We sell pool equipment online and want a cordless robot that cleans a private pool by itself, with no hose and no mains cable. Each machine that arrives broken, or comes back for a worn part, costs us the profit on several others.

1. Volume is 30,000 a year. It is a mid-priced product: cost matters, but leaks cost more.
2. It cleans floor, walls and waterline of pools up to 3 m deep, with up to 250 m² of surface on one charge.
3. It runs 2.5 hours on a charge, at an average draw of no more than 105 W.
4. It uses our existing charger and surface-float lead: 25.2 V lithium packs, 29.2 V and 5 A charging, four poles, M24 x 1.5 coupling.
5. Electrics are sealed to IP68 at that depth. Everything stands chlorinated water and sun.
6. It holds at least 3 litres or 1 kg of wet debris, keeps back grains over 0.2 mm, and is emptied without tools.
7. It weighs at most 13 kg dry and fits within 530 x 470 x 310 mm, for the carton and for a shed shelf.
8. One person lifts it out by hand. Still full of water, it puts 200 N on the handhold. Most of the water should then drain by itself.
9. No finger can reach turning pump parts, even with the filter out (ISO 13857). The motors stop out of the water.
10. In its carton it survives a courier's drop of 0.8 m.
11. Owners replace worn scrubbing surfaces at home. Our repair desk reaches the electronics with one screwdriver.
12. The maker is an injection moulder with a hand assembly line. It has no unscrewing moulds and no plastic welding.

## Design

**What holds it to a wall**

The robot must sink, yet weigh little in water. I trim it with foam in the nose and flanks and two steel plates under the floor, so that it sinks upright and about 0.5 kg heavy. On a wall that is 5 N to carry.

Upward jets alone press it on with about 4 N, which would need a friction of 1.25. So the suction slot gets a skirt, 244 x 45 mm, close to the surface. A loss of 1.1 kPa under it gives 0.011 m² x 1,100 Pa = 12 N. With 16 N in all, of which the brush fins bear about 4, tracks and fins need a mean friction of 5 / 16 = 0.31.

**One motor a side for track and brushes**

Wheels would need a second drive to the rear axle. A track carries the drive there itself, and two tracks at different speeds steer. Separate brush motors would add two sealed shafts, so each gearmotor drives everything on its side. Its 12-tooth pinion turns a 58-tooth ring inside the front wheel, and a second pinion in that ring turns the front brush. The track turns the rear wheel, which is keyed to the rear brush.

The gearmotor gives 1 N m at 158 rpm. Through 58 / 12 = 4.83, less losses, the wheel gets 4.3 N m at 33 rpm. At the belt's radius of 72.5 mm that is 59 N and 15 m/min. I allow 0.4 N m at the front brush and 0.3 at the rear, which leaves about 26 N a track against 5 N of weight. The front brush runs at pinion speed, so its tips move at 52 m/min and scrub.

The TPU track is moulded 8 mm short. Stretched by 0.77 %, its 48 x 4 mm belt pulls with 37 N a run at a modulus of 25 MPa, so there is no tensioner. How much pull is left once the TPU has relaxed is to be tested.

**The whole hull is the suction side**

Water rises through a 160 x 32 mm slot and one-way flaps into the basket, leaves through its mesh, flows over the sealed box and goes up through two impellers. A closed pipe from basket to pumps would take up room that the basket needs. The price is that the hull's decorative pockets must be blind and the lid's grille must close on a foam gasket. Two 1.8 mm slits beside the dial let air out so that it sinks.

Two 66 mm impellers leave the middle of the deck free for the charging socket. One of equal area would be 66 x √2 = 93 mm across and sit right there. Each is meant to lift 8.7 m³/h against 3.7 kPa, which is 9 W in the water. It needs 0.10 N m and its seal 0.02, all of the motor's rated 0.12.

**Fingers and impellers**

A switch on the lid can't stop an impeller that coasts, so fixed guards do the work. Over each outlet stand rings 5.8 mm apart, with their tops 13 mm above the blades; for such slots the standard asks 10 mm from the age of 14. Below, a comb surrounds the inlet. Its slots are 5.8 mm wide at their upper ends, 11 mm below the blades, where 10 mm is asked. Its tips end about 7 mm from the motor's tower, 29 mm below the blades, where 20 mm is asked. A reed sensor also cuts the power when the lid opens, and two electrodes let the controller stop the motors in air.

**One dry box, four wet shafts**

Separate sealed motors would each need a cable gland. I put gearmotors, pump motors, pack and control boards in one PC-ABS box, where only four shafts pass lip seals. At 3 m the cover bears 0.255 x 0.146 m² x 29.4 kPa = 1.1 kN, so floor, walls and cover are ribbed. Sixteen screws close it on a silicone cord squeezed by a fifth, which can be reopened and needs no welding. A relief valve lets gas out at 0.1 bar.

The pack is 28 cells, 25.2 V x 10.4 Ah = 262 Wh, or 105 W for 2.5 h. It sits in a fence and is held down by ribs on a foam pad, so that its 1.5 kg doesn't batter the boards in a drop.

Motor and battery leads stay inside. Lights and distance sensor plug into three M8 sockets on the cover, and no cable crosses a moving joint.

**Materials and moulds**

At 30,000 a year nearly every plastic piece earns an injection mould. Walls are mostly 3 mm, with 1° of draft and 0.6° on ribs and bores. The sunlit hull is ASA and the hidden tub and side frames are ABS. The two shells part at the crease where the hull is widest, with one slide each. The plastic journals are glass-filled PBT in acetal bushes, since nylon swells in water and would close their play. The socket cap's thread is cut on a lathe, as there is no unscrewing mould. The basket is moulded over polyester cloth. The wheel axles and the brushes' guide shafts are 316 bar, tapped at both ends. Motors, pack, shaft seals, sockets and screws are bought.

**Building and repairing it**

The sealed box is built and closed first, then gets impellers, pump deck and guards. It is lowered into the tub. Brush rollers follow from below, then the side frames, which centre the box by its shaft bosses before its feet are tightened. Pinions, wheels, tracks and snap-on side covers go on from outside. The hull follows as one unit, then its three plugs and the basket.

For repair it leaves again by six screws and three plugs, and the box's sixteen screws take the same driver. A brush skin is a mat hooked into one slot of its core, so an owner changes it with the roller in place.

**Check against the brief**

- Volume: moulds suit it, with no unscrewing or welding. Cost: not costed.
- Walls and waterline: to be tested. Each litre that rises out of the water adds 10 N, and so does each kilogram over the trim. At 13 N of wall force either would need a friction of 15 / 13 = 1.15, so the volume out of the water must be worked out and the skirt lowered to suit.
- 250 m²: 0.27 m of brush x 15 m/min x 150 min = 610 m², so 2.4 passes. To be tested with the steering.
- Run time: missed at full pump speed, where I estimate 2.1 h. At about 2,550 rpm I expect 2.5 h at 105 W, but the wall force drops to 13 N and the friction needed rises to 0.38. The controller must hold the pumps to that speed. That leaves nothing of the pack's 262 Wh to spare, so the draw is to be measured with the narrower guards and combs in place. Ageing takes capacity away, so the pack needs cells above its present 2.6 Ah.
- Charger and float lead: ratings, poles and thread met; the coupling's fit inside the socket's collar is to be tested.
- IP68 at 3 m: to be tested. Chlorine and sun: to be tested, first of all on the acetal bushes and the polycarbonate lid.
- Debris: met, about 3.6 litres against the 3 asked. A load of 1 kg is to be tested.
- Grains over 0.2 mm: met by the 180 micron mesh, missed at the basket's foot, where a 0.4 mm slip joint lets some by. A soft lip round the tub's inlet must close that joint.
- Emptying without tools: met, by a catch and a lift-out basket.
- Mass: met, 11.8 kg against 13. Size: met, about 481 x 419 x 280 mm over brush fins and cap strap, against 530 x 470 x 310.
- Handle: to be tested. 200 N is on average 33 N of shear on each of the six hull screws, and the handle's height above them adds a tilting load. The drain flaps lie at the front, lowest when it hangs. Of 200 / 9.81 - 11.8 = 8.6 litres about 0.8 stay in the nose, so most drains; how fast is to be tested.
- Fingers: at the blades met from the age of 14 by the distances above, missed for small children, for whom the standard asks 20 mm at the outlets and at the upper ends of the combs' slots, and 40 mm at the 7 mm gap round each tower. The impeller's smooth hub, 7 mm below the guard's top, misses the 10 mm as well and is to be tested with a probe. The slots of guards and combs and the gap round the towers must all shrink to 4 mm, for which 2 mm of distance is enough from the age of 3; the head that this costs has to be worked out. The model below still lacks this, the basket's lip, the lower skirt, the larger cells and the pumps' speed limit, and no mould may be ordered until the first three are drawn. Stopping in air: to be tested.
- Drop in the carton: to be tested.
- Desk repair: met, by 22 screws of one size. Changing a brush skin at home: to be tested. Life of seals, bushes and tracks: to be tested.

The weakest spot is the pump motor, which has no margin at its rated torque. A clogged basket takes it to an estimated 0.14 N m, above rated but under its peak of 0.18. The controller must therefore slow the pumps above 1.9 A, and the motors' heat in the closed box must be worked out.

design.py (build123d, millimetres) builds the pieces and their assembly, and ends with product, the parts list, where each made piece names the folder of its shop programs. Its other words: bodies: what moves as one, the first standing still; joins: how the copies of a body hold; joints: a tree, each at 0 in the pose drawn; after: joints that move first; holds_by: the pair that keeps a setting, or hand, or load; stops: copies that meet at the end of a range; couples: gears, screws, belts and cables; followers: pushed along until they touch; rolls: how it runs on the floor; springs: their two ends; cables: drawn only; order: each copy with the way it comes from, and how far; show: about six seconds of the product at work; comes_out: pulls right out; along: threaded on before the wire is fixed; limbs: a latch, tab or flap that bends as part of its piece; yearly: how many are made in a year; spec: the ratings, loads, sizes and flows of such a product; drives: what moves each axis; tools: tool points with their payload. Part 1 of 3:

FILE: design.py
"""Cordless tracked pool cleaner. x runs across it, y toward the rear and z up; the front axle lies at y = 0, and heights count from the underside of the tracks."""

import math
from functools import cache

from build123d import *


# Mouldings
WALL = 3
DRAFT, FINE = 1, 0.6  # degrees; FINE on ribs, bosses, bores and teeth
BOSS, PILOT, CLEAR = 7, 2.7, 3.9  # for 3.5 mm thread-forming screws
SMALL_BOSS, SMALL_PILOT, SMALL_CLEAR = 6, 2.2, 3.3  # for 2.9 mm ones

# Axes, as (y, z)
TRACK_R, TAIL_R, WHEELBASE = 77, 51, 330
MODULE, RING_TEETH, PINION_TEETH, SHIFT, BACKLASH = 2, 58, 12, 0.3, 0.2
MESH = MODULE * (RING_TEETH - PINION_TEETH) / 2
FIN_REACH = 1.5  # the brushes' soft fins reach so far below the tracks; bent on the floor, they scrub with about 4 N
BRUSH_Z, BRUSH_R = TAIL_R, TAIL_R + FIN_REACH
FRONT = (0, TRACK_R)
REAR = (WHEELBASE, TAIL_R)
DRIVE = (MESH, TRACK_R)
BRUSH = (-math.sqrt(MESH**2 - (TRACK_R - BRUSH_Z) ** 2), BRUSH_Z)
SPAN = math.dist(FRONT, REAR)
LEAN = math.degrees(math.atan2(TAIL_R - TRACK_R, WHEELBASE))  # of the line through both axles
HINGE, LID_OPENS = (8, 215), 100
PUMP_X, PUMP_Y, DIAL_Y = 72, 123, 76

# Running gear; places along an axle are measured from the middle of the robot
TRACK_X = (154, 202)
LUGS, LUG_H, BELT = 45, 2.5, 4
COGS, COG_H, WHEEL_COGS, TAIL_COGS = 89, 5, 39, 25  # inner teeth of the track and ribs of its wheels
STRETCH = 2  # each end of the track is moulded so far short of its wheel
FRAME_X, GEAR_X, PINION_X, WEB_X, RIM_X = 150, 155, 167.2, 170, 201.5
RIB_X, PILOT_X, TAIL_BOSS_X, TAIL_WEB_X = 164, 133.5, 183, 185  # a frame's outer ribs, its pilot on the sealed box and its rear boss; the rear wheel's web
OUTER_X = 209.5
DISC_R, DISC_SCREW_R, HUB_CAP_D = 69, 24, 30
POST_X = 190  # where the posts of the wheel disc and side cover meet those of the wheel and frame
JOURNAL, BUSH_D, BUSH_L, BUSH_FLANGE = 16, 21, 9, 1.5
AXLE_X = (150, 196)
HUB_X = (166, 194)
SHAFT_D, SHAFT_X, HEX_AF, HEX_L = 8, 158.3, 13, 20  # guide shaft and drive hexagon of the brushes
TAIL_SHAFT_X, TAIL_BUSH_L = TAIL_WEB_X + WALL + 0.3, TAIL_BOSS_X - FRAME_X - WALL + BUSH_L
TAPPED, TAP_DEPTH, DRILL_DEPTH, CHAMFER = 5, 12, 16, 0.5  # M5 in both ends of the axles and guide shafts
BRUSH_X, BRUSH_DISC_R = (5, 140), 39
FINS, FIN_ROOT, FIN_TIP, SLIT_PITCH, SLIT, SKIN_R, SEAM, SLOT_AT = 22, 2, 1.2, 24, 1.5, 35.5, 1, 45
SUPPORT_REACH, SUPPORT_SCREW_X, SUPPORT_FOOT = 80, 12, 2.5
FRAME_SCREWS = [(13, 94), (26, 32), (84, 34), (84, 92), (192, 38), (195, 86), (238, 34), (241, 82)]  # (y, z)
COVER_POSTS = [(105, -36), (105, 36), (268, 0)]  # along and across the line of the axles
COVER_HOOKS, COVER_HOOK_W, COVER_HOOK_T, COVER_BARB, COVER_BARB_X = [(u, s * v) for u, v in ((150, 37), (264, 25)) for s in (1, -1)], 12, 1.5, 0.8, 184

# Shells. A line round the hull is: nose y, nose corner x, two handles of the front bend, side x, from y, to y,
# two handles of the rear bend, tail corner and tail y.
NOSE_BOW = 9 / 137**2  # the nose falls back by this times x squared
CREASE_Z, DECK_Z, DECK_SLOPE, BELLY_Z = 163, 235, 0.163, 104
CREASE = (-46, 137, (160, -12), (174, 8), 174, 42, 275, (174, 330), (125, 385), (70, 389), 393)
CHEEK = (-24, 137, (154, 6), (165, 24), 165, 54, 277, (165, 333), (124, 383), (69, 387), 390)
SHOULDER = (14, 136, (145, 33), (150, 48), 150, 70, 280, (150, 335), (120, 380), (68, 383), 386)
FLARE = (-44.8, 135, (151, -14), (162, 7), 162, 42, 272, (162, 318), (122, 361), (70, 364), 367)
WAIST = (-43.7, 133, (143, -17), (148.5, 4), 148.5, 42, 270, (148.5, 300), (122, 318), (70, 320), 322)
BELLY = (-42, 119, (136, -24), (146, -8), 146, 30, 268, (146, 295), (120, 311), (70, 313), 314)
WAIST_Z, CHIN_WALL, CHIN_RECESS, GATE_Y = 157, 4.3, 2.2, 190
HANDLE_SLOT = [(-134, 324, 3), (-96, 337.5, 80), (96, 337.5, 80), (134, 324, 3), (110, 368, 38), (-110, 368, 38)]
HATCH = [(-132, 34, 16), (132, 34, 16), (132, 320, 20), (-132, 320, 20)]
SHELL_SCREWS = [(s * x, y) for x, y in ((157, 14), (162, 160), (160, 283), (55, 379)) for s in (1, -1)]
SPIGOTS = [4 if y > HANDLE_SLOT[4][1] else 1.5 for _, y in SHELL_SCREWS]  # longer in the low handle, where they keep the screws' tips 1.2 short of the skin
BELLY_SCREWS = [(s * x, y) for x, y in ((142.6, 101), (138, 220), (138, 268)) for s in (1, -1)]  # reached from below, between tub and frames
NOSE_RECESS, NOSE_PAD, NOSE_ROWS, NOSE_PITCH = 1.1, 1, 9, 8
LIGHT_X, LIGHT_Z, LIGHT_W, LIGHT_PITCH, LIGHT_SLANT, LIGHTS = 123, (171.5, 180.5), 14, 16.3, 6.4, 5
LIGHT_BOARD_Y = -17
FRONT_PANEL = [(-109, 107, 14), (109, 107, 14), (127, 154.5, 4), (-127, 154.5, 4)]  # (x, z, radius)
SENSOR_Z, SENSOR_Y = 126, -36
PANEL_SCREW_X, PANEL_PEG_X, CLAMP_Y = 40, 96, -24

# Lid, grille, dial
LID = [(-142.5, 29, 32), (0, 20, 900), (142.5, 29, 32), (142.5, 329, 38), (0, 334, 1500), (-142.5, 329, 38)]
LID_CROWN = [(14, 2), (34, 14), (60, 29), (88, 39.5), (120, 43), (166, 40.5), (223, 32.5), (281, 23), (340, 11.5)]  # (y, height over the deck)
LID_ARCH = [(0, 1), (50, 0.97), (90, 0.86), (114, 0.7), (132, 0.41), (148, 0)]  # (x, share of that height)
LID_EDGE = 4.5
DIMPLE_PITCH, DIMPLE_ROWS = 5.5, [(6, 2.2), (11, 2.4), (16, 2.1), (21, 1.7), (26, 1.3)]  # (way in from the edge, size)
GRILLE = [(-131, 41, 24), (0, 34, 900), (131, 41, 24), (131, 173, 26), (-131, 173, 26)]
OUTLET = [(14, 124, 4), (42, 86, 4), (111, 86, 5), (111, 164, 5), (14, 164, 4)]
WELL = [(-46, 41.5, 6), (46, 41.5, 6), (46, 132, 6), (-46, 132, 6)]  # keeps the gap round the dial from the suction side
VENT_Y, VENT_W = 79, 1.8  # a slit in each side of the well lets the air out of the hull, so that the robot sinks
SLATS, SLAT_X, SLAT_PITCH, SLAT_W, SLAT_SLOT, SLAT_RISE = 6, 24, 15.6, 7.4, 2.6, 1.2
GRILLE_T, GRILLE_LEDGE, SCALE_R = 2.5, 2.2, 37
GRILLE_SCREWS = [(s * 123, y) for y in (72, 146) for s in (1, -1)]
ARM_X, ARM_T, ARM_FOOT_Z, BRACKET_X, BRACKET_Y = 60, 4.2, 232, 14, (7, 19)
ARM_SCREWS = [(-6, 50), (6, 50), (-6, 68), (6, 68)]  # (x from the arm, y)
LID_MAGNET, LID_SENSOR, LID_SENSOR_Z = (23.7, -30.3), (10 - ARM_X, 29), 202  # in a hinge arm, from its axis; in a post of the box cover
CATCH_L, CATCH_Y, CATCH_SCREW, CATCH_SEAT_Z, TONGUE_W, BARB_Z = 90, (321, 340), (32, 325), 187, 28, 168
DIAL_Z, DIAL_R, DIAL_TURNS, DETENT_R, CLICK = (246.3, 274), 29, 67.5, 24, 22.5
CAP_THREAD, CAP_PITCH, CAP_CORE, CAP_DEPTH, CAP_Z = 24, 1.5, 22.4, 11.4, (252.6, 266.5)
NECK_R, NECK_Z = 10, (268.8, 271)  # of the cap, on which the strap's ring swivels
SPRING_TOP = DIAL_Z[1] - 4.5
MODES = [-67.5, -22.5, 22.5, 67.5]  # wall, floor, auto, off
STRAP_W, STRAP_T, STRAP_Y = 9, 1.6, (DIAL_Y + 14, DIAL_Y + 38)

# Chassis tub and sealed box
TUB_Z, TUB_X, TUB_Y, TUB_TAIL, CORNER_POST_X = 15, 132, (15, 292), 259, 120
INLET_Y, INLET_W = 220, 160
SKIRT, SKIRT_Z = (122, 196.5, 241.5), 9  # round the inlet: half width, front y, rear y; its lower edge
DRAIN_X, DRAIN_Y = 58.5, 42  # at the front, which is lowest when the robot hangs by its handle
KEEL, KEEL_Y, KEEL_SCREW_X = (200, 48, 3), (88, 170), 78
FLAP_L, FLAP_W, FLAP_T, FLAP_KNOBS = 78, 36, 1.6, (-26, 0, 26)
INLET_FLAP_X, KNOB_Y = FLAP_L / 2 + 2, 4 - FLAP_W / 2
BOX_Z, BOX_X, BOX_Y, BOX_FLANGE = (28, 140), 127.4, (19, 165), 13
BOX_SCREWS = ([(x, y) for x in (-88, -30, 30, 88) for y in (BOX_Y[0] - 8.8, BOX_Y[1] + 8.8)]
              + [(s * x, y) for s in (1, -1) for x, y in ((132, 14.4), (136.2, 78), (136.2, 124), (132, 169.6))])
BOX_RIBS, FLOOR_RIBS, COVER_RIBS = (-102, -59, 0, 59, 102), (-90, -66, -36, 0, 36, 66, 90), (-86, -62, -38, -14, 14, 38, 62, 86)  # for 3 m of water
SIDE_RIBS, FRONT_RIB_Y, FRONT_RIB_Z = (72, 98, 124, 146), 8, 62
BOX_FEET = [(s * 108, y) for y in (40, 150) for s in (1, -1)]
GASKET_D, GROOVE_DEPTH = 3.5, 2.8
CORD, CORD_GROOVE, SCREW_GROOVE = 1.5, 1.2, 7.6  # O-rings under the flanges of sockets, valve and screws
DRIVE_SEAL, PUMP_SEAL = (8, 18, 7), (6, 16, 6)  # DIN 3760: shaft, seat, width
SEAL_X, SEAL_BOSS, PAD_Y = (127.5, 137), 24.1, 126
MOTOR_D, MOTOR_L, MOTOR_X, MOTOR_PCD, MOTOR_SEAT_X, DRIVE_SHAFT_X = 42, 96, 122.2, 35, 127.2, 159
PUMP_D, PUMP_L, PUMP_Z, PUMP_PCD, PUMP_SHAFT_Z = 48, 58, 187, 36, 221
IMPELLER_R, BLADES, DUCT_Z = 33, 5, (203, 228)
BLADE_Z, BLADE_SWEEP, IMPELLER_HUB, IMPELLER_Z = (217.5, 221.5), 28, 10, 206
BLADE_T, BLADE_LAND, BLADE_CAMBER = (2.4, 1.6), 0.8, 0.3  # an aerofoil, thicker at the root than at the tip
DUCT_R = IMPELLER_R + 1.2
GUARD_Z, GUARD_GAP, GUARD_T, GUARD_RINGS, GUARD_SPOKES = (230, 235), 5.8, 1.8, 3, 6  # finger guard over each duct
GUARD_SCREW_R, GUARD_TURN, GUARD_SEAT_Z = 39.5, 40, 232.5  # its two screws, and the top of their posts on the pump deck
COMB_Z, COMB_SLOTS = PUMP_Z + 1, 20  # finger guard round each duct's inlet
DECK = [(49, 38.5, 7), (49, 81, 3), (115, 81, 8), (115, 169, 8)]  # the left half of the pump deck
DECK_GASKET_T, DECK_SQUEEZE = 2, 0.65
DUCT_LEGS = [(s * x, y) for x, y in ((106, 91), (26, 154)) for s in (1, -1)]
LEG_Z, TOWER_Z = 155, 246
BALL_R, DIMPLE_R = 1.5, 1.1
BALL_Z = TOWER_Z + math.sqrt(BALL_R**2 - DIMPLE_R**2)  # the detent ball, lying in a dimple
PORTS = [(110, 39), (-110, 39), (110, 63)]  # for the leads of both lights and the sensor
ELECTRODES, VALVE = [(-110, 60), (-110, 78)], (-109, 149)
CELL, PACK_Y = 19, (89, 157)
PACK_TOP, SOCKET_Z = BOX_Z[0] + WALL + 4 * CELL, TOWER_Z + 3.6
BOARD, BOARD_Y, BOARD_Z = (176, 62, 1.6), 55, 124
BOARD_HOLES = [(x, y) for x in (-83, 83) for y in (-26, 26)] + [(0, -26), (36, 26), (-36, 26)]
DIAL_BOARD_Z, DIAL_BOARD_HOLES = 239.4, [(-17, 9), (17, 9)]

# Filter basket
BASKET_Z, BASKET_RIM = 24, 231  # its floor, and where its sloping rim would cross y = 0
BASKET_TOP, BASKET_FLOOR, BASKET_WALL = (125, 183, 314), (120, 186, 254), 2  # half width, front y, rear y
FRONT_ROWS, REAR_ROWS, MESH_HALF, MESH_LAP = [(40, 112), (118, 190)], [(41, 101), (108, 168)], 104, 4  # heights of the windows
CHIMNEY_Z, MESH_T, BASKET_COVER_T, GRIP_X, GRIP_Y, GRIP_RISE = 60, 0.5, 2.2, 62, 3, 15
HOOK_L, BEAM_X, BEAM_Y = 12, 116, (-17.5, 23.5)  # hooks and beams of the basket's cover


# ---------------------------------------------------------------- features

def slope(degrees):
    return math.tan(math.radians(degrees))


def polar(r, degrees):
    return r * math.cos(math.radians(degrees)), r * math.sin(math.radians(degrees))


def oblong(x0, x1, y0, y1, r=0):
    return [(x0, y0, r), (x1, y0, r), (x1, y1, r), (x0, y1, r)]


def flipped(corners):
    return [(-x, *rest) for x, *rest in reversed(corners)]


def grown(corners, by):
    """The corners (x, y, radius) of an outline whose sides move outward."""
    spots = [Vector(c[0], c[1]) for c in corners]
    hand = math.copysign(1, sum(a.cross(b).Z for a, b in zip(spots, spots[1:] + spots[:1])))
    out = []
    for k, corner in enumerate(corners):
        a, b = (spots[k] - spots[k - 1]).normalized(), (spots[(k + 1) % len(spots)] - spots[k]).normalized()
        spot = spots[k] + Vector(a.Y + b.Y, -a.X - b.X) * (hand * by / (1 + a.dot(b)))
        radius = corner[2] if len(corner) > 2 else 0
        out.append((spot.X, spot.Y, radius and max(radius + by * math.copysign(1, a.cross(b).Z * hand), 0.3)))
    return out


def contour(corners, z=0, grow=0):
    """A closed wire of lines and corner arcs."""
    corners = grown(corners, grow)
    spots, bends = [Vector(x, y, z) for x, y, _ in corners], []
    for k, (spot, (_, _, r)) in enumerate(zip(spots, corners)):
        a, b = (spots[k - 1] - spot).normalized(), (spots[(k + 1) % len(spots)] - spot).normalized()
        half = math.radians(a.get_angle(b)) / 2
        reach = r / math.tan(half)
        bends.append((spot + a * reach, spot + (a + b).normalized() * (r / math.sin(half) - r), spot + b * reach) if r else (spot,))
    edges = []
    for bend, after in zip(bends, bends[1:] + bends[:1]):
        edges += [Edge.make_three_point_arc(*bend)] if len(bend) > 1 else []
        edges.append(Edge.make_line(bend[-1], after[0]))
    return Wire(edges)


def prism(corners, z0, z1, draft=DRAFT, grow=0, on=Plane.XY):
    """The outline, extruded from z0 to z1 of a plane and narrowing on its way."""
    if not draft:
        return on * Solid.extrude(Face(contour(corners, z0, grow)), (0, 0, z1 - z0))
    return on * Solid.make_loft([contour(corners, z0, grow), contour(corners, z1, grow - abs(z1 - z0) * slope(draft))], True)


def peg(at, z0, z1, d, draft=FINE, on=Plane.XY):
    """A round boss or core pin, d across at z0 and narrowing toward z1."""
    start, length = Plane((*at, z0), z_dir=(0, 0, z1 - z0)), abs(z1 - z0)
    return on * (Solid.make_cone(d / 2, d / 2 - length * slope(draft), length, start) if draft else Solid.make_cylinder(d / 2, length, start))


def hole(at, z0, z1, d, on=Plane.XY):
    return peg(at, z0, z1, d, 0, on)


def pilot(at, z0, z1, d=PILOT, on=Plane.XY):
    """The cored hole of a thread-forming screw, which enters at z0."""
    return peg(at, z0, z1, d + 0.1, on=on)


def turned(profile, at=(0, 0)):
    """A profile of (r, z) or (r, z, corner radius), revolved about z."""
    return Pos(*at) * Solid.revolve(Plane.XZ * Face(contour(profile)), 360, Axis.Z)


def around(shape, count, start=0):
    return [shape.rotate(Axis.Z, start + 360 * k / count) for k in range(count)]


def deck_z(y):
    return DECK_Z - DECK_SLOPE * y


def under_deck(lift=0):
    """All that lies below the sloping deck, or below a plane so much higher."""
    return prism([(-150, 0), (500, 0), (500, deck_z(500) + lift), (-150, deck_z(-150) + lift)], -250, 250, 0, on=Plane.YZ)


def on_axle_line(u, v=0):
    """(y, z) of a point that is given along and across the line through both axles."""
    (a, b), (c, d) = polar(u, LEAN), polar(v, LEAN + 90)
    return FRONT[0] + a + c, FRONT[1] + b + d


# ---------------------------------------------------------------- shells

def hull_wire(line, height, inset=0, back=0):
    """A line round the hull at height(y); back moves its nose alone."""
    nose, corner, c1, c2, side, start, end, c3, c4, tail, tail_y = line
    sag = NOSE_BOW * corner**2
    half = [(corner, nose + sag + back), c1, c2, (side, start), (side, end), c3, c4, tail]
    net = grown([(0, nose - sag + back), *half, (0, tail_y), *flipped(half)], -inset)
    net = [Vector(x, y, height(y)) for x, y, _ in net]
    runs = [(17, 0, 1), (1, 2, 3, 4), (4, 5), (5, 6, 7, 8), (8, 9, 10), (10, 11, 12, 13), (13, 14), (14, 15, 16, 17)]
    return Wire([Edge.make_bezier(*(net[k] for k in run)) for run in runs])


@cache
def upper_body(wall=0):
    """The upper shell's outside, or what lies a wall's thickness within it."""
    drop = 1 if wall else 0
    return Solid.make_loft([hull_wire(CREASE, lambda y: CREASE_Z - drop, 1.08 * wall - 0.3 * drop),
                            hull_wire(CHEEK, lambda y: (CREASE_Z + deck_z(y) - wall) / 2, 0.89 * wall),
                            hull_wire(SHOULDER, lambda y: deck_z(y) - wall, 0.45 * wall)])


@cache
def lower_body(wall=0):
    """The lower shell's outside or room. Its flanks flare out over the tracks."""
    waist = lambda y: max(min(WAIST_Z, WAIST_Z + 2.5 - DECK_SLOPE * y), BELLY_Z + 7)
    inset, lift, back, band = 0.9 * wall, 0.75 * wall, (CHIN_WALL / WALL - 0.9) * wall, CREASE_Z - WALL
    return Solid.make_loft([hull_wire(CREASE, lambda y: CREASE_Z + bool(wall), inset),
                            hull_wire(CREASE, lambda y: band + lift, inset + 0.1),
                            hull_wire(FLARE, lambda y: (band + waist(y)) / 2 + lift, inset, back),
                            hull_wire(WAIST, lambda y: waist(y) + lift, inset, back),
                            hull_wire(BELLY, lambda y: BELLY_Z + wall, inset, back)], True)


@cache
def chin(depth):
    """What lies behind the face of the chin, from so deep on."""
    def section(z):
        y, x = BELLY[0] + (WAIST[0] - BELLY[0]) * (z - BELLY_Z) / (WAIST_Z - BELLY_Z) + depth, 150
        sag = NOSE_BOW * x**2
        bow = Edge.make_bezier((-x, y + sag, z), (0, y - sag, z), (x, y + sag, z))
        return Wire([bow, *Wire.make_polygon([(x, y + sag, z), (x, 5, z), (-x, 5, z), (-x, y + sag, z)], False).edges()])
    return Solid.make_loft([section(BELLY_Z - 20), section(CREASE_Z + 12)], True)


def handle_slot(z, wall=0):
    """The finger slot ahead of the handle, widening from the crease toward z."""
    return prism(HANDLE_SLOT, CREASE_Z, z, -2, wall)


def handle_wall(z, wall):
    return prism(HANDLE_SLOT, CREASE_Z - math.copysign(2, z - CREASE_Z), z, -2, wall)


def light_windows(side):
    """The five slanted windows of one light bar, as (x, z, radius)."""
    low, high = LIGHT_Z
    return [[(side * x, z, 0.8) for x, z in ((at - LIGHT_W, low), (at, low), (at - LIGHT_SLANT, high), (at - LIGHT_SLANT - LIGHT_W, high))]
            for at in (LIGHT_X - k * LIGHT_PITCH for k in range(LIGHTS))]


def light_bezel(side):
    outer, *_, inner = light_windows(side)
    return grown([inner[0], outer[1], outer[2], inner[3]], 1.8)


def light_pins(side):
    return [prism(window, 60, 15, 0, on=Plane.XZ) for window in light_windows(side)]


def nose_pockets():
    """Rows of blind triangles that grow toward the middle of the nose."""
    skin, pockets = upper_body(NOSE_RECESS).faces().sort_by(Axis.Y)[0], []
    for row in range(NOSE_ROWS):
        across = (row - (NOSE_ROWS - 1) / 2) / (NOSE_ROWS / 2)
        count = 27 + row // 3
        for k in range(-count, count + 1):
            x, way = k * NOSE_PITCH / 2, (-1) ** (k + row)
            y = -29.5 + 3.5 * row + 0.12 * row**2 + NOSE_BOW * x**2
            size = 1.1 + 1.4 * (1 - across**2) * min(1, (count + 1 - abs(k)) / 8)
            rise = size * (0.5 + 0.02 * row) * way
            spot, normal = skin.find_intersection_points(Axis((x, y, 0), (0, 0, 1)))[0]
            normal *= math.copysign(1, normal.Z)
            floor = [spot + (u, v, -(u * normal.X + v * normal.Y + 0.6 * size) / normal.Z) for u, v in ((-size, -rise), (size, -rise), (0, rise))]
            pockets.append(Solid.extrude(Face(Wire.make_polygon(floor)), (0, 0, 8)))
    return pockets


def barb_notch():
    return prism(oblong(-TONGUE_W / 2 - 2, TONGUE_W / 2 + 2, HANDLE_SLOT[1][1] - 2.4, HANDLE_SLOT[1][1] + 1), CREASE_Z - 1, BARB_Z)


def bracket_screws():
    return [(s * ARM_X + t * BRACKET_X, HINGE[0] + y) for s in (1, -1) for t in (1, -1) for y in BRACKET_Y]


def make_upper_shell():
    """The hull is the pumps' suction side, so its pockets, slots and notch are all blind."""
    recess = [(-117, -26.5, 2), (0, -36, 600), (117, -26.5, 2), (129, 18, 2), (0, 6.5, 600), (-129, 18, 2)]
    slots = [oblong(-11, 11, 376, 378, 0.9)] + [[(s * x, y, 0.9) for x, y in ((126, 350), (127.6, 351.2), (118.6, 365.2), (117, 364))] for s in (1, -1)]
    with BuildPart() as room:
        add(upper_body(WALL))
        add(handle_wall(200, WALL), mode=Mode.SUBTRACT)
        add(prism(oblong(-TONGUE_W / 2 - 4, TONGUE_W / 2 + 4, HANDLE_SLOT[1][1] - 4.2, HANDLE_SLOT[1][1]), CREASE_Z - 2, 190, -FINE), mode=Mode.SUBTRACT)  # behind the notch
        add(prism(oblong(-124, 124, -45, 12), LIGHT_Z[1] + 3.5, 240, -DRAFT) - upper_body(WALL + NOSE_PAD), mode=Mode.SUBTRACT)  # behind the pockets
        add([peg(at, CREASE_Z - 2, 215, BOSS, -FINE) - hole(at, CREASE_Z - 2, 215, PILOT) for at in SHELL_SCREWS], mode=Mode.SUBTRACT)
        add([peg(at, HINGE[1] + WALL, 240, SMALL_BOSS, -FINE) - hole(at, HINGE[1], 240, SMALL_PILOT) for at in bracket_screws()], mode=Mode.SUBTRACT)
    with BuildPart() as shell:
        add(upper_body())
        fillet(shell.faces().filter_by(GeomType.PLANE).sort_by(Axis.Z)[-1].edges(), 5)
        add(handle_slot(200), mode=Mode.SUBTRACT)
        add(prism(recess, 180, 240, -DRAFT) - upper_body(NOSE_RECESS), mode=Mode.SUBTRACT)
        add([prism(light_bezel(s), 60, 15, 0, on=Plane.XZ) - upper_body(0.5) for s in (1, -1)], mode=Mode.SUBTRACT)
        add(prism(oblong(CREASE[4] - 2, CREASE[4] + 0.05, GATE_Y - 3, GATE_Y + 3), CREASE_Z, CREASE_Z + 2.1, FINE))  # a land on which the gate is cut
        add(room.part, mode=Mode.SUBTRACT)
        add([peg(at, CREASE_Z, CREASE_Z - spigot, BOSS - 0.4) - hole(at, CREASE_Z - spigot, CREASE_Z, PILOT) for at, spigot in zip(SHELL_SCREWS, SPIGOTS)])  # spigots
        add([prism(HATCH, 175, 240, 0), barb_notch(), *(prism(slot, 165, 190, 0) - upper_body(1.6) for slot in slots)], mode=Mode.SUBTRACT)
        add(light_pins(1) + light_pins(-1) + nose_pockets(), mode=Mode.SUBTRACT, clean=False)
    return shell.part


def chin_pins():
    """Window for the sensor's scoop, and holes for the front panel's bosses and pegs."""
    window = [(-22.5, 108.5, 7), (22.5, 108.5, 7), (30, 147, 7), (-30, 147, 7)]
    return [prism(window, 60, 28, 0, on=Plane.XZ)] + [hole((s * x, SENSOR_Z), 60, 28, d, Plane.XZ) for s in (1, -1) for x, d in ((PANEL_SCREW_X, BOSS + 0.6), (PANEL_PEG_X, 4.3))]


def make_lower_shell():
    bay = [(-141, 5, 3), (141, 5, 3), (141, 186, 2), (131, 186, 2), (131, 292, 8), (-131, 292, 8), (-131, 186, 2), (-141, 186, 2)]
    bosses = [peg(at, BELLY_Z, BELLY_Z + 13, BOSS + 0.3) for at in BELLY_SCREWS]
    with BuildPart() as room:
        add(lower_body(WALL))
        add(handle_wall(BELLY_Z, WALL), mode=Mode.SUBTRACT)
        add([peg(at, CREASE_Z, BELLY_Z + 8, 11, -FINE) for at in SHELL_SCREWS], mode=Mode.SUBTRACT)
        add(bosses, mode=Mode.SUBTRACT)
    with BuildPart() as shell:
        add(lower_body())
        add(handle_slot(BELLY_Z + 10), mode=Mode.SUBTRACT)
        add(prism(FRONT_PANEL, 60, 20, 0, on=Plane.XZ) - chin(CHIN_RECESS), mode=Mode.SUBTRACT)
        add(room.part, mode=Mode.SUBTRACT)
        add([prism(bay, BELLY_Z - 1, BELLY_Z + WALL + 0.5, 0) - bosses[:2], *chin_pins()], mode=Mode.SUBTRACT)
        add([pilot(at, BELLY_Z, BELLY_Z + 11.5) for at in BELLY_SCREWS], mode=Mode.SUBTRACT)
        for at, spigot in zip(SHELL_SCREWS, SPIGOTS):
            seat = CREASE_Z - spigot - WALL
            well = [(0, BELLY_Z + 8), (4.2, BELLY_Z + 8), (3.7, seat), (CLEAR / 2, seat), (CLEAR / 2, seat + WALL), (BOSS / 2 - 0.1, seat + WALL), (BOSS / 2 + 0.1, CREASE_Z), (0, CREASE_Z)]
            add(turned(well, at), mode=Mode.SUBTRACT)
    return shell.part


def scoop(wall=0):
    """The hollow round the sensor, in the plane of the front panel."""
    mouth = [(-18.5, 111, 6), (18.5, 111, 6), (25.5, 143, 6), (-25.5, 143, 6)]
    floor = oblong(-13, 13, SENSOR_Z - 13, SENSOR_Z + 13, 12)
    return Plane.XZ * Solid.make_loft([contour(mouth, 45 if not wall else 42, wall), contour(floor, -SENSOR_Y - wall, wall)], True)


def make_front_panel():
    wing = [(30, 104, 0), (135, 104, 0), (135, 141, 0), (41, 141, 8)]
    pod = [(-23.5, 108.6, 8), (23.5, 108.6, 8), (32, 152, 7), (-32, 152, 7)]
    with BuildPart() as panel:
        add(prism(FRONT_PANEL, 60, 20, 0, -0.25, Plane.XZ) & chin(-0.9))
        add(chin(CHIN_RECESS - 0.05), mode=Mode.SUBTRACT)
        add([prism(w, 30, 60, -25, -3, Plane.XZ) - chin(0.5) for w in (wing, flipped(wing))], mode=Mode.SUBTRACT)
        add(prism(pod, 60, 20, 0, on=Plane.XZ) - prism(pod, 60, 20, 0, -1, Plane.XZ) - chin(-0.4), mode=Mode.SUBTRACT)
        add(scoop(1.8))
        add([peg((s * PANEL_SCREW_X, SENSOR_Z), 41, WALL - CLAMP_Y, BOSS, on=Plane.XZ) for s in (1, -1)])
        add([peg((s * PANEL_PEG_X, SENSOR_Z), 37, 30, 4, on=Plane.XZ) for s in (1, -1)])
        add([scoop(), hole((0, SENSOR_Z), 50, 20, 24.3, Plane.XZ)], mode=Mode.SUBTRACT)
        add([pilot((s * PANEL_SCREW_X, SENSOR_Z), WALL - CLAMP_Y, 39.5, on=Plane.XZ) for s in (1, -1)], mode=Mode.SUBTRACT)
    return panel.part


def light_trough():
    return oblong(LIGHT_X - 90, LIGHT_X + 4, LIGHT_Z[0] - 4.5, LIGHT_Z[1] + 4.5, 3)


def make_left_lens():
    """Five pads that fill the windows, on a trough. The light board is bonded to a ledge all round it, and keeps the potting out of the room before it."""
    ledge, wall, step = -LIGHT_BOARD_Y, 1.6, 2.1
    mouth = ledge - 6
    with BuildPart() as lens:
        add(prism(light_trough(), mouth, ledge + wall, on=Plane.XZ))
        add(prism(light_trough(), ledge, 50, grow=-step, on=Plane.XZ) & upper_body(WALL + 0.1))
        add([prism(window, 22, 50, FINE, -0.05, Plane.XZ) & upper_body(0.2) for window in light_windows(1)])
        add(prism(light_trough(), mouth, ledge, grow=-wall, on=Plane.XZ), mode=Mode.SUBTRACT)
        add(prism(light_trough(), ledge, 50, grow=-step - wall, on=Plane.XZ) & upper_body(WALL + 1.4), mode=Mode.SUBTRACT)
        add([prism(window, 22, 50, FINE, -1.5, Plane.XZ) & upper_body(1.7) for window in light_windows(1)], mode=Mode.SUBTRACT)
    return lens.part


def make_right_lens():
    with BuildPart() as lens:
        add(mirror(make_left_lens(), Plane.YZ, mode=Mode.PRIVATE))
    return lens.part


def make_nose_float():
    """Closed-cell foam in the nose, with room for the hinges"""
    plan = [(-126, -12, 3), (0, -26, 400), (126, -12, 3), (126, 14, 3), (ARM_X + 22, 14, 2), (ARM_X + 22, -4, 2), (ARM_X - 22, -4, 2), (ARM_X - 22, 14, 2),
            (22 - ARM_X, 14, 2), (22 - ARM_X, -4, 2), (-22 - ARM_X, -4, 2), (-22 - ARM_X, 14, 2), (-126, 14, 3)]
    with BuildPart() as foam:
        add(prism(plan, LIGHT_Z[1] + 5.5, 235))
        add(upper_body(WALL + NOSE_PAD + 0.1), mode=Mode.INTERSECT)
    return foam.part


def make_left_float():
    """Closed-cell foam in the flank. With the keel plates it makes the robot sink upright, 0.5 kg heavier than water"""
    (x, y), inner = SHELL_SCREWS[2], HATCH[1][0] + 2
    plan = [(inner, 32, 3), (185, 32), (185, y - 6), (x - 6, y - 6, 3), (x - 6, y + 6, 3), (185, y + 6), (185, 272), (inner, 272, 3)]
    with BuildPart() as foam:
        add(prism(plan, CREASE_Z + 0.2, 235))
        add(upper_body(WALL + 0.1), mode=Mode.INTERSECT)
    return foam.part


def make_right_float():
    with BuildPart() as foam:
        add(mirror(make_left_float(), Plane.YZ, mode=Mode.PRIVATE))
    return foam.part


# ---------------------------------------------------------------- lid

@cache
def dome(wall=0):
    """All below the lid's crown, or below a surface a wall's thickness lower."""
    arch = [(-x, share) for x, share in reversed(LID_ARCH[1:])] + LID_ARCH
    net = [[Vector(x, y, deck_z(y) + LID_EDGE + (crown - LID_EDGE) * share) for x, share in arch] for y, crown in LID_CROWN]
    def normal(i, j):
        along = net[min(i + 1, len(net) - 1)][j] - net[max(i - 1, 0)][j]
        return (net[i][min(j + 1, len(arch) - 1)] - net[i][max(j - 1, 0)]).cross(along).normalized()
    skin = [[p - Vector(0, 0, wall / normal(i, j).Z) for j, p in enumerate(row)] for i, row in enumerate(net)]
    return Solid.extrude(Face.make_surface_from_array_of_points(skin, max_deg=3), (0, 0, -110))


def ear_z(y):
    return round(deck_z(y) + 7)


def lid_dimples():
    """Rows of three-sided dimples round the lid's border."""
    crown, dimples = dome().faces().sort_by(Axis.Z)[-1], []
    for row, (inset, size) in enumerate(DIMPLE_ROWS):
        line = contour(LID, 0, -inset)
        count, front = round(line.length / DIMPLE_PITCH / 2), line.edges().sort_by(Axis.Y)[0] @ 0.5
        for k in range(count):
            step = (line.param_at_point(front) + (k + 0.5) / count / 2) % 1
            at, way = line @ step, line % step
            if (row and at.Y < GRILLE[3][1] + 5) or (abs(at.X) < CATCH_L / 2 + 5 and at.Y > CATCH_Y[0] - 5):
                continue
            spot, normal = crown.find_intersection_points(Axis(at, (0, 0, 1)))[0]
            normal *= math.copysign(1, normal.Z)
            mouth = Wire.make_polygon([(*polar(1.2 * size, 120 * n + 90 * (-1) ** k), 0.06 * size) for n in range(3)])
            dimples.append(Plane(spot, way - normal * way.dot(normal), normal) * Solid.make_loft([Vertex(0, 0, -0.3 * size), mouth], True))
    return dimples + [dimple.mirror(Plane.YZ) for dimple in dimples]


def make_lid():
    catch_screws = [(s * CATCH_SCREW[0], CATCH_SCREW[1]) for s in (1, -1)]
    with BuildPart() as lid:
        add(prism(LID, 175, 270) & dome())
        add(under_deck(), mode=Mode.SUBTRACT)
        add(prism(LID, 174, 270, grow=-WALL) & dome(WALL), mode=Mode.SUBTRACT)
        for x, y in GRILLE_SCREWS:  # ears that carry the grille panel
            add(prism(oblong(*sorted((x * 1.04, x * 1.092)), y - 5, y + 5, 1), ear_z(y) - WALL, 250, -FINE) & dome(1))
        add((prism(GRILLE, 200, 270, -FINE, 1.6) & dome(1.5)) - dome(GRILLE_T + 1.8))  # a ledge closes the seam round the grille panel
        add(prism(GRILLE, 200, 270, -FINE) - dome(GRILLE_T + 0.03), mode=Mode.SUBTRACT)
        add(prism(GRILLE, 200, 270, 0, -GRILLE_LEDGE), mode=Mode.SUBTRACT)
        for x, y in GRILLE_SCREWS:
            add(prism(oblong(*sorted((x * 0.965, x * 1.08)), y - 4.5, y + 4.5, 2), ear_z(y) - WALL, ear_z(y), 0))
        add([hole(at, 200, 250, SMALL_CLEAR) for at in GRILLE_SCREWS], mode=Mode.SUBTRACT)
        add([peg(at, CATCH_SEAT_Z, 205, SMALL_BOSS + 3.4, -FINE) & dome(1) for at in catch_screws])
        add([peg(at, CATCH_SEAT_Z + 2, 205, SMALL_BOSS + 0.3, -FINE) + hole(at, 180, 205, SMALL_CLEAR) for at in catch_screws], mode=Mode.SUBTRACT)
        add(lid_dimples(), mode=Mode.SUBTRACT, clean=False)
    return lid.part


def slat_front(x):
    """The y at which the left outlet begins."""
    return OUTLET[1][1] + max(0, OUTLET[1][0] + 3 - x) * (OUTLET[0][1] - OUTLET[1][1]) / (OUTLET[1][0] - OUTLET[0][0])


def grille_slots():
    """The gaps between the slats of the left outlet, and the slot within each slat."""
    with BuildSketch() as slots:
        add(Face(contour(OUTLET, grow=-0.4)))
        with Locations([(SLAT_X + k * SLAT_PITCH, PUMP_Y) for k in range(SLATS)]):
            Rectangle(SLAT_W, 100, mode=Mode.SUBTRACT)
        for k in range(SLATS):
            x = SLAT_X + k * SLAT_PITCH
            start = slat_front(x) + 3
            with Locations((x, (start + OUTLET[3][1] - 3) / 2)):
                SlotOverall(OUTLET[3][1] - 3 - start, SLAT_SLOT, rotation=90)
    return [Solid.extrude(Pos(0, 0, DUCT_Z[1]) * face, (0, 0, 45)) for face in slots.faces()]


def mode_ticks():
    """The dial's scale: a dot and a leader at each mode, an arc between two, and a hook at each end."""
    spot = lambda r, turn: Vector(*polar(r, turn - 90))
    stroke = lambda a, b: SlotCenterPoint((a + b) / 2, b, 0.9)
    with BuildSketch() as ticks:
        with Locations([spot(SCALE_R, mode) for mode in MODES]):
            Circle(1.2)
        for a, b in [(a + 6, b - 6) for a, b in zip(MODES, MODES[1:])] + [(MODES[0] - 20, MODES[0] - 6), (MODES[-1] + 6, MODES[-1] + 20)]:
            SlotArc(Edge.make_three_point_arc(*(spot(SCALE_R, t) for t in (a, (a + b) / 2, b))), 1)
        for mode in MODES:
            knee = spot(SCALE_R + 3.6, mode)
            stroke(spot(SCALE_R, mode), knee)
            stroke(knee, knee + (math.copysign(19, mode), 0))
        for end in (MODES[0] - 19.6, MODES[-1] + 19.6):
            stroke(spot(SCALE_R, end), spot(SCALE_R + 3, end))
    return [Solid.extrude(Pos(0, DIAL_Y, 235) * face, (0, 0, 30)) - dome(0.5) for face in ticks.faces()]


def arm_screws():
    return [(s * ARM_X + x, y) for s in (1, -1) for x, y in ARM_SCREWS]


def make_grille_panel():
    skirt_z, well = DUCT_Z[1] + DECK_GASKET_T - DECK_SQUEEZE, (0, DIAL_Y + 1.5)
    slats = [oblong(x - SLAT_W / 2 + 0.3, x + SLAT_W / 2 - 0.3, slat_front(x) - 1, OUTLET[3][1] + 1, 1.5) for x in (SLAT_X + k * SLAT_PITCH for k in range(SLATS))]
    with BuildPart() as panel:
        add(prism(GRILLE, 200, 270, 0, -0.2) & dome())
        add([prism(rib, 225, 270, 0) & Pos(0, 0, SLAT_RISE) * dome() for slat in slats for rib in (slat, flipped(slat))])
        add(hole(well, 225, 270, 2 * DIAL_R + 12) & Pos(0, 0, 0.8) * dome())  # a bead round the dial
        add(dome(GRILLE_T), mode=Mode.SUBTRACT)
        for outlet in (OUTLET, flipped(OUTLET)):  # skirts that press into the deck's gasket
            add((prism(outlet, skirt_z, 270, -FINE, 1.8) - prism(outlet, skirt_z, 270, FINE, 0.3)) & dome(1.2))
        outlets = [prism(outlet, skirt_z - 1, 271, 0, 1) for outlet in (OUTLET, flipped(OUTLET))]
        vents = prism(oblong(WELL[0][0] - 4, WELL[1][0] + 4, VENT_Y - VENT_W / 2, VENT_Y + VENT_W / 2), skirt_z, 270, FINE)
        add([wall & dome(1.2) for wall in (prism(WELL, skirt_z, 270, -FINE, 1.8) - prism(WELL, skirt_z, 270, FINE, 0.3) - outlets - vents).solids()])
        feet = [(at, ear_z(at[1])) for at in GRILLE_SCREWS] + [(at, ARM_FOOT_Z) for at in arm_screws()]
        add([(peg(at, z, 270, SMALL_BOSS - 0.6, -FINE) - pilot(at, z, 270, SMALL_PILOT)) & dome(1.2) for at, z in feet])
        slots = grille_slots()
        add(slots + [slot.mirror(Plane.YZ) for slot in slots], mode=Mode.SUBTRACT)
        add([hole(well, 235, 270, 2 * DIAL_R + 9), prism(oblong(-6.5, 6.5, DIAL_Y, STRAP_Y[1] + 9, 3), 235, 270, 0)], mode=Mode.SUBTRACT)
        add(mode_ticks(), mode=Mode.SUBTRACT)
    return panel.part


def make_catch():
    """A pad on the lid's rear edge, whose springy tongue hooks under the shell. A fingertip under its ledge frees it with about 14 N."""
    y = HANDLE_SLOT[1][1] + 1.2
    tongue = [(y + 0.1, BARB_Z - 4.5), (y + 1.3, BARB_Z - 4.5), (y + 1.3, 174), (y + 12, 174.2), (y + 12, 176.3), (y + 1.4, 176.5), (y + 1.5, 192), (y, 192),
              (y, BARB_Z - 0.15), (y - 2.3, BARB_Z - 0.15), (y - 3, BARB_Z - 0.9), (y - 3, BARB_Z - 1.3)]
    screws = [(s * CATCH_SCREW[0], CATCH_SCREW[1]) for s in (1, -1)]
    pad = [(-CATCH_L / 2 + 5, CATCH_Y[0], 9), (CATCH_L / 2 - 5, CATCH_Y[0], 9), (CATCH_L / 2 + 3, CATCH_Y[1] + 0.7, 3), (-CATCH_L / 2 - 3, CATCH_Y[1] + 0.7, 3)]
    with BuildPart() as catch:
        add(prism(pad, 185, 205, 0) & Pos(0, 1, 2.5) * dome())
        add(prism(pad, 185, 205, 0, -3) & Pos(0, 1, 3) * dome())
        add(Pos(0, 1, -0.2) * dome(), mode=Mode.SUBTRACT)
        add(prism(tongue, -TONGUE_W / 2, TONGUE_W / 2, 0, on=Plane.YZ) + prism(oblong(-TONGUE_W / 2, TONGUE_W / 2, y, y + 2), 191, 193.5, 0))
        add([(peg(at, CATCH_SEAT_Z + 2, 205, SMALL_BOSS - 0.2, -FINE) & Pos(0, 1, 1) * dome()) for at in screws])
        add([hole(at, CATCH_SEAT_Z, CATCH_SEAT_Z + 10.1, SMALL_PILOT) for at in screws], mode=Mode.SUBTRACT)
    return catch.part

def arm_pins():
    top = ARM_FOOT_Z - HINGE[1]
    return [hole((y - HINGE[0], x), -top - 30, WALL - top, SMALL_CLEAR, Plane.XZ) for x, y in ARM_SCREWS]


def make_hinge_arm():
    """A gooseneck that swings clear of the deck; its leg is the stop of the open lid. Origin on the hinge axis, z along it"""
    inner, outer, half = 31, 46, 5
    edge = (HATCH[0][1] - HINGE[0], deck_z(HATCH[0][1]) - WALL - HINGE[1])
    leg = math.degrees(math.atan2(edge[1], edge[0]) - math.asin(half / math.hypot(*edge))) - LID_OPENS
    top, middle, end = ARM_FOOT_Z - HINGE[1], (inner + outer) / 2, ARM_SCREWS[-1][1] - HINGE[0] + 4.5
    with BuildPart() as arm:
        with BuildSketch():
            Circle(half)
            add(Face(contour([(0, -half), (middle, inner - middle + 0.1), (middle, half), (0, half)])).rotate(Axis.Z, leg))
            SlotArc(Edge.make_three_point_arc(polar(middle, leg), polar(middle, -30), polar(middle, 13)), outer - inner)
            add(Face(contour([(inner + 2, top - 1), (inner + 5, -10), (end - 1, top - 6, 2), (end - 1, top - 1)])))
            Circle(2.15, mode=Mode.SUBTRACT)
        extrude(amount=ARM_T / 2, both=True)
        add([prism(oblong(inner + 1, end, top - WALL, top), 0, z, FINE) for z in (10, -10)])
        add([*arm_pins(), hole(LID_MAGNET, ARM_T / 2, ARM_T / 2 - 3, 6.06)], mode=Mode.SUBTRACT)
    return arm.part


def make_hinge_bracket():
    """A fork under the deck, on four screws. Origin on the hinge axis"""
    x, front, rear, gap = BRACKET_X + 4.5, BRACKET_Y[0] - 4.5, BRACKET_Y[1] + 4.5, ARM_T / 2 + 0.3
    half = [(6.4, -8.5), (6.4, front), (x, front, 2), (x, rear, 2), (gap, rear), (gap, -6)]
    cheek = [(-9, -5), (12, -5), (rear, 0), (rear, WALL), (7, WALL), (3, 4.6), (-3, 4.6), (-8.5, 0), (-9, 0)]
    with BuildPart() as bracket:
        add([prism(half + flipped(half), 0, z) for z in (5, -5)])
        add(prism(cheek, -6.5, 6.5, 0, on=Plane.YZ) + prism(oblong(-30, 30, front - 0.5, rear + 0.5), 0, WALL, 0), mode=Mode.INTERSECT)
        add([hole((0, 0), -8, 8, 3.95, Plane.YZ), *(hole((s * BRACKET_X, y), -1, 4, SMALL_CLEAR) for s in (1, -1) for y in BRACKET_Y)], mode=Mode.SUBTRACT)
    return bracket.part


# ---------------------------------------------------------------- dial

def make_dial():
    """It turns about the socket's neck; the pointer is toward -y, over the magnet."""
    low, high = DIAL_Z
    pockets = [polar(DETENT_R, 90), polar(DETENT_R, -90)]  # detent and magnet
    with BuildPart() as dial:
        add(turned([(12.15, low), (DIAL_R, low), (DIAL_R - 1.7, high - 3.5, 2), (20.5, high), (19.5, high), (19.2, low + WALL), (12.15, low + WALL)]))
        add(turned([(21.3, low), (DIAL_R - 2.2, low), (DIAL_R - 3.7, high - 5), (21.7, high - 3.5)]), mode=Mode.SUBTRACT)
        add([peg(at, low, high - 3, 6, -FINE) for at in pockets])
        add([peg(pockets[0], low, SPRING_TOP, 3.5), hole(pockets[1], low, low + 3, 4.06), peg(pockets[1], low, SPRING_TOP, 3.2)], mode=Mode.SUBTRACT)
        add(around(hole((15.7, 0), low, low + WALL, 3), 2), mode=Mode.SUBTRACT)  # drains
        flute = Solid.make_cylinder(7, 30, Plane((DIAL_R + 6.8, 0, low + 5), z_dir=(-0.11, 0, 1)))
        add(around(flute, 12, 15), mode=Mode.SUBTRACT)
        add(prism(oblong(-2.3, 2.3, -26, -21.5), high - 2.6, high, 0) - turned([(0, low), (DIAL_R, low), (DIAL_R, high - 4.8), (20, high - 0.3), (0, high - 0.3)]), mode=Mode.SUBTRACT)
    return dial.part


def make_socket_cap():
    """Screws onto the M24 x 1.5 barrel of the charging and tether socket, and stops on its flange with the O-ring squeezed by a fifth.
    The ring is stretched over a spigot, and stays in the cap."""
    (mouth, floor), (low, high), r = CAP_Z, NECK_Z, CAP_THREAD / 2
    with BuildPart() as cap:
        add(turned([(r, mouth), (r + 2.2, mouth), (r + 2.4, low), (NECK_R, low), (NECK_R, high), (0, high),
                    (0, low), (6.5, low), (6.6, floor - 1.3), (8.25, floor - 1.3), (8.27, floor), (CAP_CORE / 2 - 0.05, floor), (CAP_CORE / 2, mouth + CAP_DEPTH), (r, mouth + CAP_DEPTH)]))
        add(prism(oblong(-12.6, 12.6, -4, 4, 3.5), high, DIAL_Z[1] + 1, 3))
        add(prism(oblong(-6.2, 6.2, -1.8, 1.8, 1.5), low, DIAL_Z[1] - 1, 2), mode=Mode.SUBTRACT)
    return cap.part


def strap_underside():
    """In (y, z), from the ring over the dial and down to the barb."""
    a, b, t, low, top = *STRAP_Y, STRAP_T / 2, NECK_Z[0], DIAL_Z[1] + 5.5 - STRAP_T
    return [(DIAL_Y + NECK_R + 1, low), (a + t, low), (a + t, top, 4), (b - t, top, 10), (b - t, DUCT_Z[1] - WALL)]


def make_cap_strap():
    """Keeps the cap from being lost: its ring swivels under the cap's bar, and its barb hooks under the pump deck."""
    under, t, half = strap_underside(), STRAP_T, STRAP_W / 2
    (start, low), _, (a, top, bend), (b, _, sweep), (_, foot) = under
    outside = [(b + t, foot), (b + t, top + t, sweep + t), (a - t, top + t, bend + t), (a - t, low + t), (start, low + t)]
    with BuildPart() as strap:
        add(prism(under + outside, -half, half, 0, on=Plane.YZ))
        add(turned(oblong(NECK_R + 0.3, NECK_R + 3.2, low, low + t), (0, DIAL_Y)))
        add(prism([(half + 1.2, foot), (half - 1, foot - 4), (1 - half, foot - 4), (-half - 1.2, foot)], -b, -b - t, 0, on=Plane.XZ))
    return strap.part


# ---------------------------------------------------------------- tracks and wheels; z runs outward along the axle

def loop_wire(inset, z=0, short=0):
    """A loop round both axles, so far inside the tips of the lugs and so much short at each end; x runs from the front axle to the rear one."""
    big, small = TRACK_R - inset, TAIL_R - inset
    turn = math.degrees(math.acos((TRACK_R - TAIL_R) / (SPAN - 2 * short)))
    front = [Vector(*polar(big, a), z) + Vector(short, 0) for a in (turn, 180, -turn)]
    rear = [Vector(*polar(small, a), z) + Vector(SPAN - short, 0) for a in (-turn, 0, turn)]
    return Wire([Edge.make_three_point_arc(*front), Edge.make_line(front[2], rear[0]), Edge.make_three_point_arc(*rear), Edge.make_line(rear[2], front[0])])


def loop_solid(inset, z0, z1, draft=0):
    return Solid.make_loft([loop_wire(inset, z0), loop_wire(inset + abs(z1 - z0) * slope(draft), z1)], True)


def along_track(count):
    """Even steps round the middle of the belt, half a step off its foremost point: x along the belt, y inward."""
    middle = loop_wire(LUG_H + BELT / 2, short=STRETCH)
    start = middle.edges()[0].length / 2 / middle.length
    steps = [(start + (k + 0.5) / count) % 1 for k in range(count)]
    return [Plane(middle.position_at(t), x_dir=middle.tangent_at(t)) for t in steps]


def make_track():
    """Polyurethane of Shore A 90, drawn as moulded: 8 mm shorter than its way round the wheels, which stretch it with 37 N a run."""
    inner, outer = TRACK_X
    half = BELT / 2
    def lug_section(y, width, start, end):
        return Wire.make_polygon([(-width, y, start), (width, y, start), (width, y, end), (-width, y, end)])
    lug = Solid.make_loft([lug_section(1 - half, 6, inner + 0.3, outer - 0.3), lug_section(-half - LUG_H, 3.2, inner + 2, outer - 6)], True)
    cog = prism([(-3.7, half - 1), (3.7, half - 1), (2.1, half + COG_H), (-2.1, half + COG_H)], inner + 1, RIM_X, 0)
    with BuildPart() as track:
        with BuildSketch(Plane.XY.offset(inner)):
            add(Face(loop_wire(LUG_H, short=STRETCH)))
            add(Face(loop_wire(LUG_H + BELT, short=STRETCH)), mode=Mode.SUBTRACT)
        extrude(amount=outer - inner)
        add([place * lug for place in along_track(LUGS)] + [place * cog for place in along_track(COGS)], clean=False)
    return track.part


def gear_wire(teeth, z, root, tip, thicker):
    """Involute teeth of 20 degrees, the first on +x."""
    pitch_r, pressure = MODULE * teeth / 2, math.radians(20)
    base = pitch_r * math.cos(pressure)
    involute = lambda a: math.tan(a) - a
    width = MODULE * (math.pi / 2 + 2 * SHIFT * math.tan(pressure)) + thicker
    half = lambda r: math.degrees(width / (2 * pitch_r) + involute(pressure) - involute(math.acos(min(base / r, 1))))
    radii = [root, (root + tip) / 2, tip] if root > base else [root, base, pitch_r + 0.3, (pitch_r + tip) / 2 + 0.2, tip]
    curve = (lambda p: Edge.make_three_point_arc(*p)) if root > base else Edge.make_spline
    edges = []
    for k in range(teeth):
        at = lambda r, a: Vector(*polar(r, 360 * k / teeth + a), z)
        up, down = [at(r, -half(r)) for r in radii], [at(r, half(r)) for r in reversed(radii)]
        edges += [curve(up), Edge.make_line(up[-1], down[0]), curve(down), Edge.make_line(down[-1], at(root, 360 / teeth - half(root)))]
    return Wire(edges)


def pinion_teeth():
    """They narrow outward."""
    r, length = MODULE * PINION_TEETH / 2, PINION_X - GEAR_X
    return Solid.make_loft([gear_wire(PINION_TEETH, GEAR_X + length * k, r - (1.25 - SHIFT) * MODULE - shrink, r + 1.2 * MODULE - shrink, -BACKLASH / 2 - 2 * shrink)
                            for k, shrink in ((0, 0), (1, length * slope(FINE)))], True)


def cogged_rim(radius, count, start, end=RIM_X):
    """A rim whose ribs stand between the inner teeth of the track. An outward one begins with the wheel's web."""
    seat = radius - LUG_H - BELT - COG_H - 0.1
    top = seat + COG_H
    rim = peg((0, 0), start, end, 2 * seat) - peg((0, 0), start + WALL * (end > start), end, 2 * (seat - 2.6), -FINE)
    return [rim, *around(prism([(seat - 1.5, -2.1), (top, -1.3), (top, 1.3), (seat - 1.5, 2.1)], start, end, FINE), count)]


def bush_taper(length):
    """By how much a longer bush's radii have grown at its flange."""
    return (length - BUSH_L) * slope(FINE)


def bush_seat(z0, z1, length=BUSH_L):
    """With a way for the key that keeps the bush from turning."""
    r = BUSH_D / 2 + bush_taper(length)
    return peg((0, 0), z0, z1, 2 * r) + prism(oblong(r - 1, r + 1.4, -1.6, 1.6), z0, z0 + math.copysign(4.3, z1 - z0), FINE)


def make_front_wheel():
    """Ring gear on the inner side of the web, ribbed rim on the outer side"""
    r, web = MODULE * RING_TEETH / 2, WEB_X + WALL
    ring_x, middle = GEAR_X + 1, sum(HUB_X) / 2
    gap = (WEB_X - ring_x) * slope(FINE)
    with BuildPart() as wheel:
        add(cogged_rim(TRACK_R, WHEEL_COGS, WEB_X))
        add(peg((0, 0), WEB_X, ring_x, 2 * r + 10.2))
        add(Solid.make_loft([gear_wire(RING_TEETH, z, r - 1 + more, r + (1.2 + SHIFT) * MODULE + more, BACKLASH / 2 + 2 * more) for z, more in ((ring_x, gap), (WEB_X, 0))], True), mode=Mode.SUBTRACT)
        add([peg((0, 0), WEB_X, z, BUSH_D + 6) for z in HUB_X])
        add(around(prism([(12, -0.9), (r + 6, -0.9), (r + 6, 0.9), (12, 0.9)], web, web + 12, FINE), 6, 30))
        add(around(prism([(33, -11, 5), (53, -20, 5), (53, 20, 5), (33, 11, 5)], WEB_X, web, 0), 6), mode=Mode.SUBTRACT)
        add([bush_seat(z, middle) for z in HUB_X], mode=Mode.SUBTRACT)
        add(around(peg((DISC_SCREW_R, 0), WEB_X, POST_X, 11.6), 3))
        add(around(peg((DISC_SCREW_R, 0), WEB_X, POST_X - WALL, 7.8) + hole((DISC_SCREW_R, 0), WEB_X, POST_X, CLEAR), 3), mode=Mode.SUBTRACT)
    return wheel.part


def make_wheel_disc():
    """A raised rim, three grooves and a seat for the hub cap."""
    face, r, cap = OUTER_X - 3, DISC_R, HUB_CAP_D / 2
    with BuildPart() as disc:
        add(turned([(cap - 1.5, face - 1.5), (cap + 3, face - 1.5), (r - 6.5, face - 3.5), (r - 4.5, face), (r - 2.6, face), (r - 2.4, RIM_X + 1), (r, RIM_X + 1), (r - 0.12, OUTER_X, 2.5),
                    (r - 5.5, OUTER_X, 1.5), (r - 8.5, face - 0.3, 3), (cap + 3, face + 2), (cap + 0.2, face + 2), (cap + 0.2, face + 0.5), (cap - 1.5, face + 0.5)]))
        groove = Solid.make_loft([contour([(30, -w, 0.5), (r - 9, -w - 1.5, 0.5), (r - 9, w + 1.5, 0.5), (30, w, 0.5)], z) for z, w in ((face - 1.3, 1.2), (face + 2, 4))], True)
        add(around(groove, 3), mode=Mode.SUBTRACT)
        add(around(peg((DISC_SCREW_R, 0), POST_X, face - 1, BOSS - 0.3, -FINE), 3))
        add(around(pilot((DISC_SCREW_R, 0), POST_X, face - 1.5), 3), mode=Mode.SUBTRACT)
    return disc.part


def make_hub_cap():
    """Dished; its bead snaps behind the wheel disc."""
    seat, r = OUTER_X - 2.5, HUB_CAP_D / 2
    with BuildPart() as cap:
        add(turned([(0, seat - 1.2), (r - 6, seat + 0.2), (r - 2.8, seat + 0.2), (r - 2.7, seat - 4.4), (r - 1.8, seat - 4.4), (r - 1.05, seat - 2.7), (r - 1.05, seat - 2.1), (r - 1.6, seat - 2.1), (r - 1.6, seat),
                    (r, seat), (r, seat + 1.2), (r - 1.5, OUTER_X - 0.3), (r - 6, OUTER_X - 0.3), (0, OUTER_X - 1.7)]))
    return cap.part


def journal(start, end):
    return peg((0, 0), start, end, JOURNAL + 0.1 + 2 * (start - GEAR_X) * slope(FINE))


def brush_stub(shoulder):
    """The journal that runs in the side frame, and the hexagon that turns a brush."""
    start = BRUSH_X[1] + WALL + 0.3
    corners = [polar(HEX_AF / math.sqrt(3), 60 * k) for k in range(6)]
    return [journal(shoulder, start), prism(corners, start, start - HEX_L + 0.5, FINE)]


def shaft_bore(end):
    return peg((0, 0), end - 0.3, BRUSH_X[1] - HEX_L, SHAFT_D + 0.25, -FINE)


def make_brush_pinion():
    with BuildPart() as pinion:
        add([pinion_teeth(), *brush_stub(GEAR_X)])
        add([peg((0, 0), SHAFT_X - 0.3, WEB_X, 15.4, -FINE), shaft_bore(SHAFT_X)], mode=Mode.SUBTRACT)
    return pinion.part


def flatted(d, flat, z0, z1, draft=0):
    """A shaft or bore with one flat, which lies that far from the axis on +x."""
    return peg((0, 0), z0, z1, d, draft) - prism(oblong(flat, d, -d, d), z0, z1, -draft)


def make_drive_pinion():
    """Its hub runs in a bush of the side frame, which takes the tooth load off the gearmotor's shaft"""
    start = FRAME_X + WALL - BUSH_L
    with BuildPart() as pinion:
        add([pinion_teeth(), journal(GEAR_X, start)])
        add(peg((0, 0), GEAR_X + 2.5, WEB_X, 15.3, -FINE) - peg((0, 0), GEAR_X + 2.5, DRIVE_SHAFT_X + 2.5, 11.4), mode=Mode.SUBTRACT)
        add([flatted(8.05, 3.03, DRIVE_SHAFT_X, start, -FINE), hole((0, 0), DRIVE_SHAFT_X, WEB_X, 4.3)], mode=Mode.SUBTRACT)
    return pinion.part


def make_rear_wheel():
    """Its rim reaches back over the frame's boss, so that the track pulls within the length of the bush"""
    face = TAIL_WEB_X + WALL
    with BuildPart() as wheel:
        add(cogged_rim(TAIL_R, TAIL_COGS, TAIL_WEB_X) + cogged_rim(TAIL_R, TAIL_COGS, TAIL_WEB_X, WEB_X))
        add([peg((0, 0), face, face + 9, 21), *brush_stub(TAIL_WEB_X)])
        add(around(prism(oblong(9, TAIL_R - 13, -0.9, 0.9), face, face + 9, FINE), 5))
        add([peg((0, 0), face, RIM_X, 15.4, -FINE), shaft_bore(TAIL_SHAFT_X)], mode=Mode.SUBTRACT)
    return wheel.part


def flanged_bush(length):
    """The flange stands on z = 0 and the sleeve goes down into its seat"""
    r, bore = BUSH_D / 2 + 0.03 + bush_taper(length), JOURNAL / 2 + 0.2 + bush_taper(length)
    end = r - (length - 0.6) * slope(FINE)
    with BuildPart() as bush:
        add(turned([(bore, BUSH_FLANGE), (r + 2, BUSH_FLANGE), (r + 2, 0), (r, 0), (end, 0.6 - length), (end - 0.5, -length), (JOURNAL / 2 + 0.09, -length)]))
        add(prism(oblong(r - 1, r + 1.2, -1.5, 1.5), 0, -4, FINE))
    return bush.part


def make_bush():
    return flanged_bush(BUSH_L)


def make_rear_bush():
    return flanged_bush(TAIL_BUSH_L)


def make_wheel_cap():
    """Keeps the front wheel on its axle"""
    with BuildPart() as cap:
        add(turned([(2.7, 0), (13, 0), (13, 2), (12, WALL), (2.7, WALL)]))
    return cap.part


def tapped_bar(d, length):
    with BuildPart() as bar:
        Cylinder(d / 2, length)
        chamfer(bar.edges().filter_by(GeomType.CIRCLE), CHAMFER)
        end, core = length / 2, 4.2 / 2
        bore = turned([(0, end), (TAPPED / 2, end), (TAPPED / 2, end - TAP_DEPTH), (core, end - TAP_DEPTH), (core, end - DRILL_DEPTH), (0, end - DRILL_DEPTH - core / slope(70))])
        add([bore, bore.mirror(Plane.XY)], mode=Mode.SUBTRACT)
    return bar.part


def make_wheel_axle():
    return tapped_bar(JOURNAL, AXLE_X[1] - AXLE_X[0])
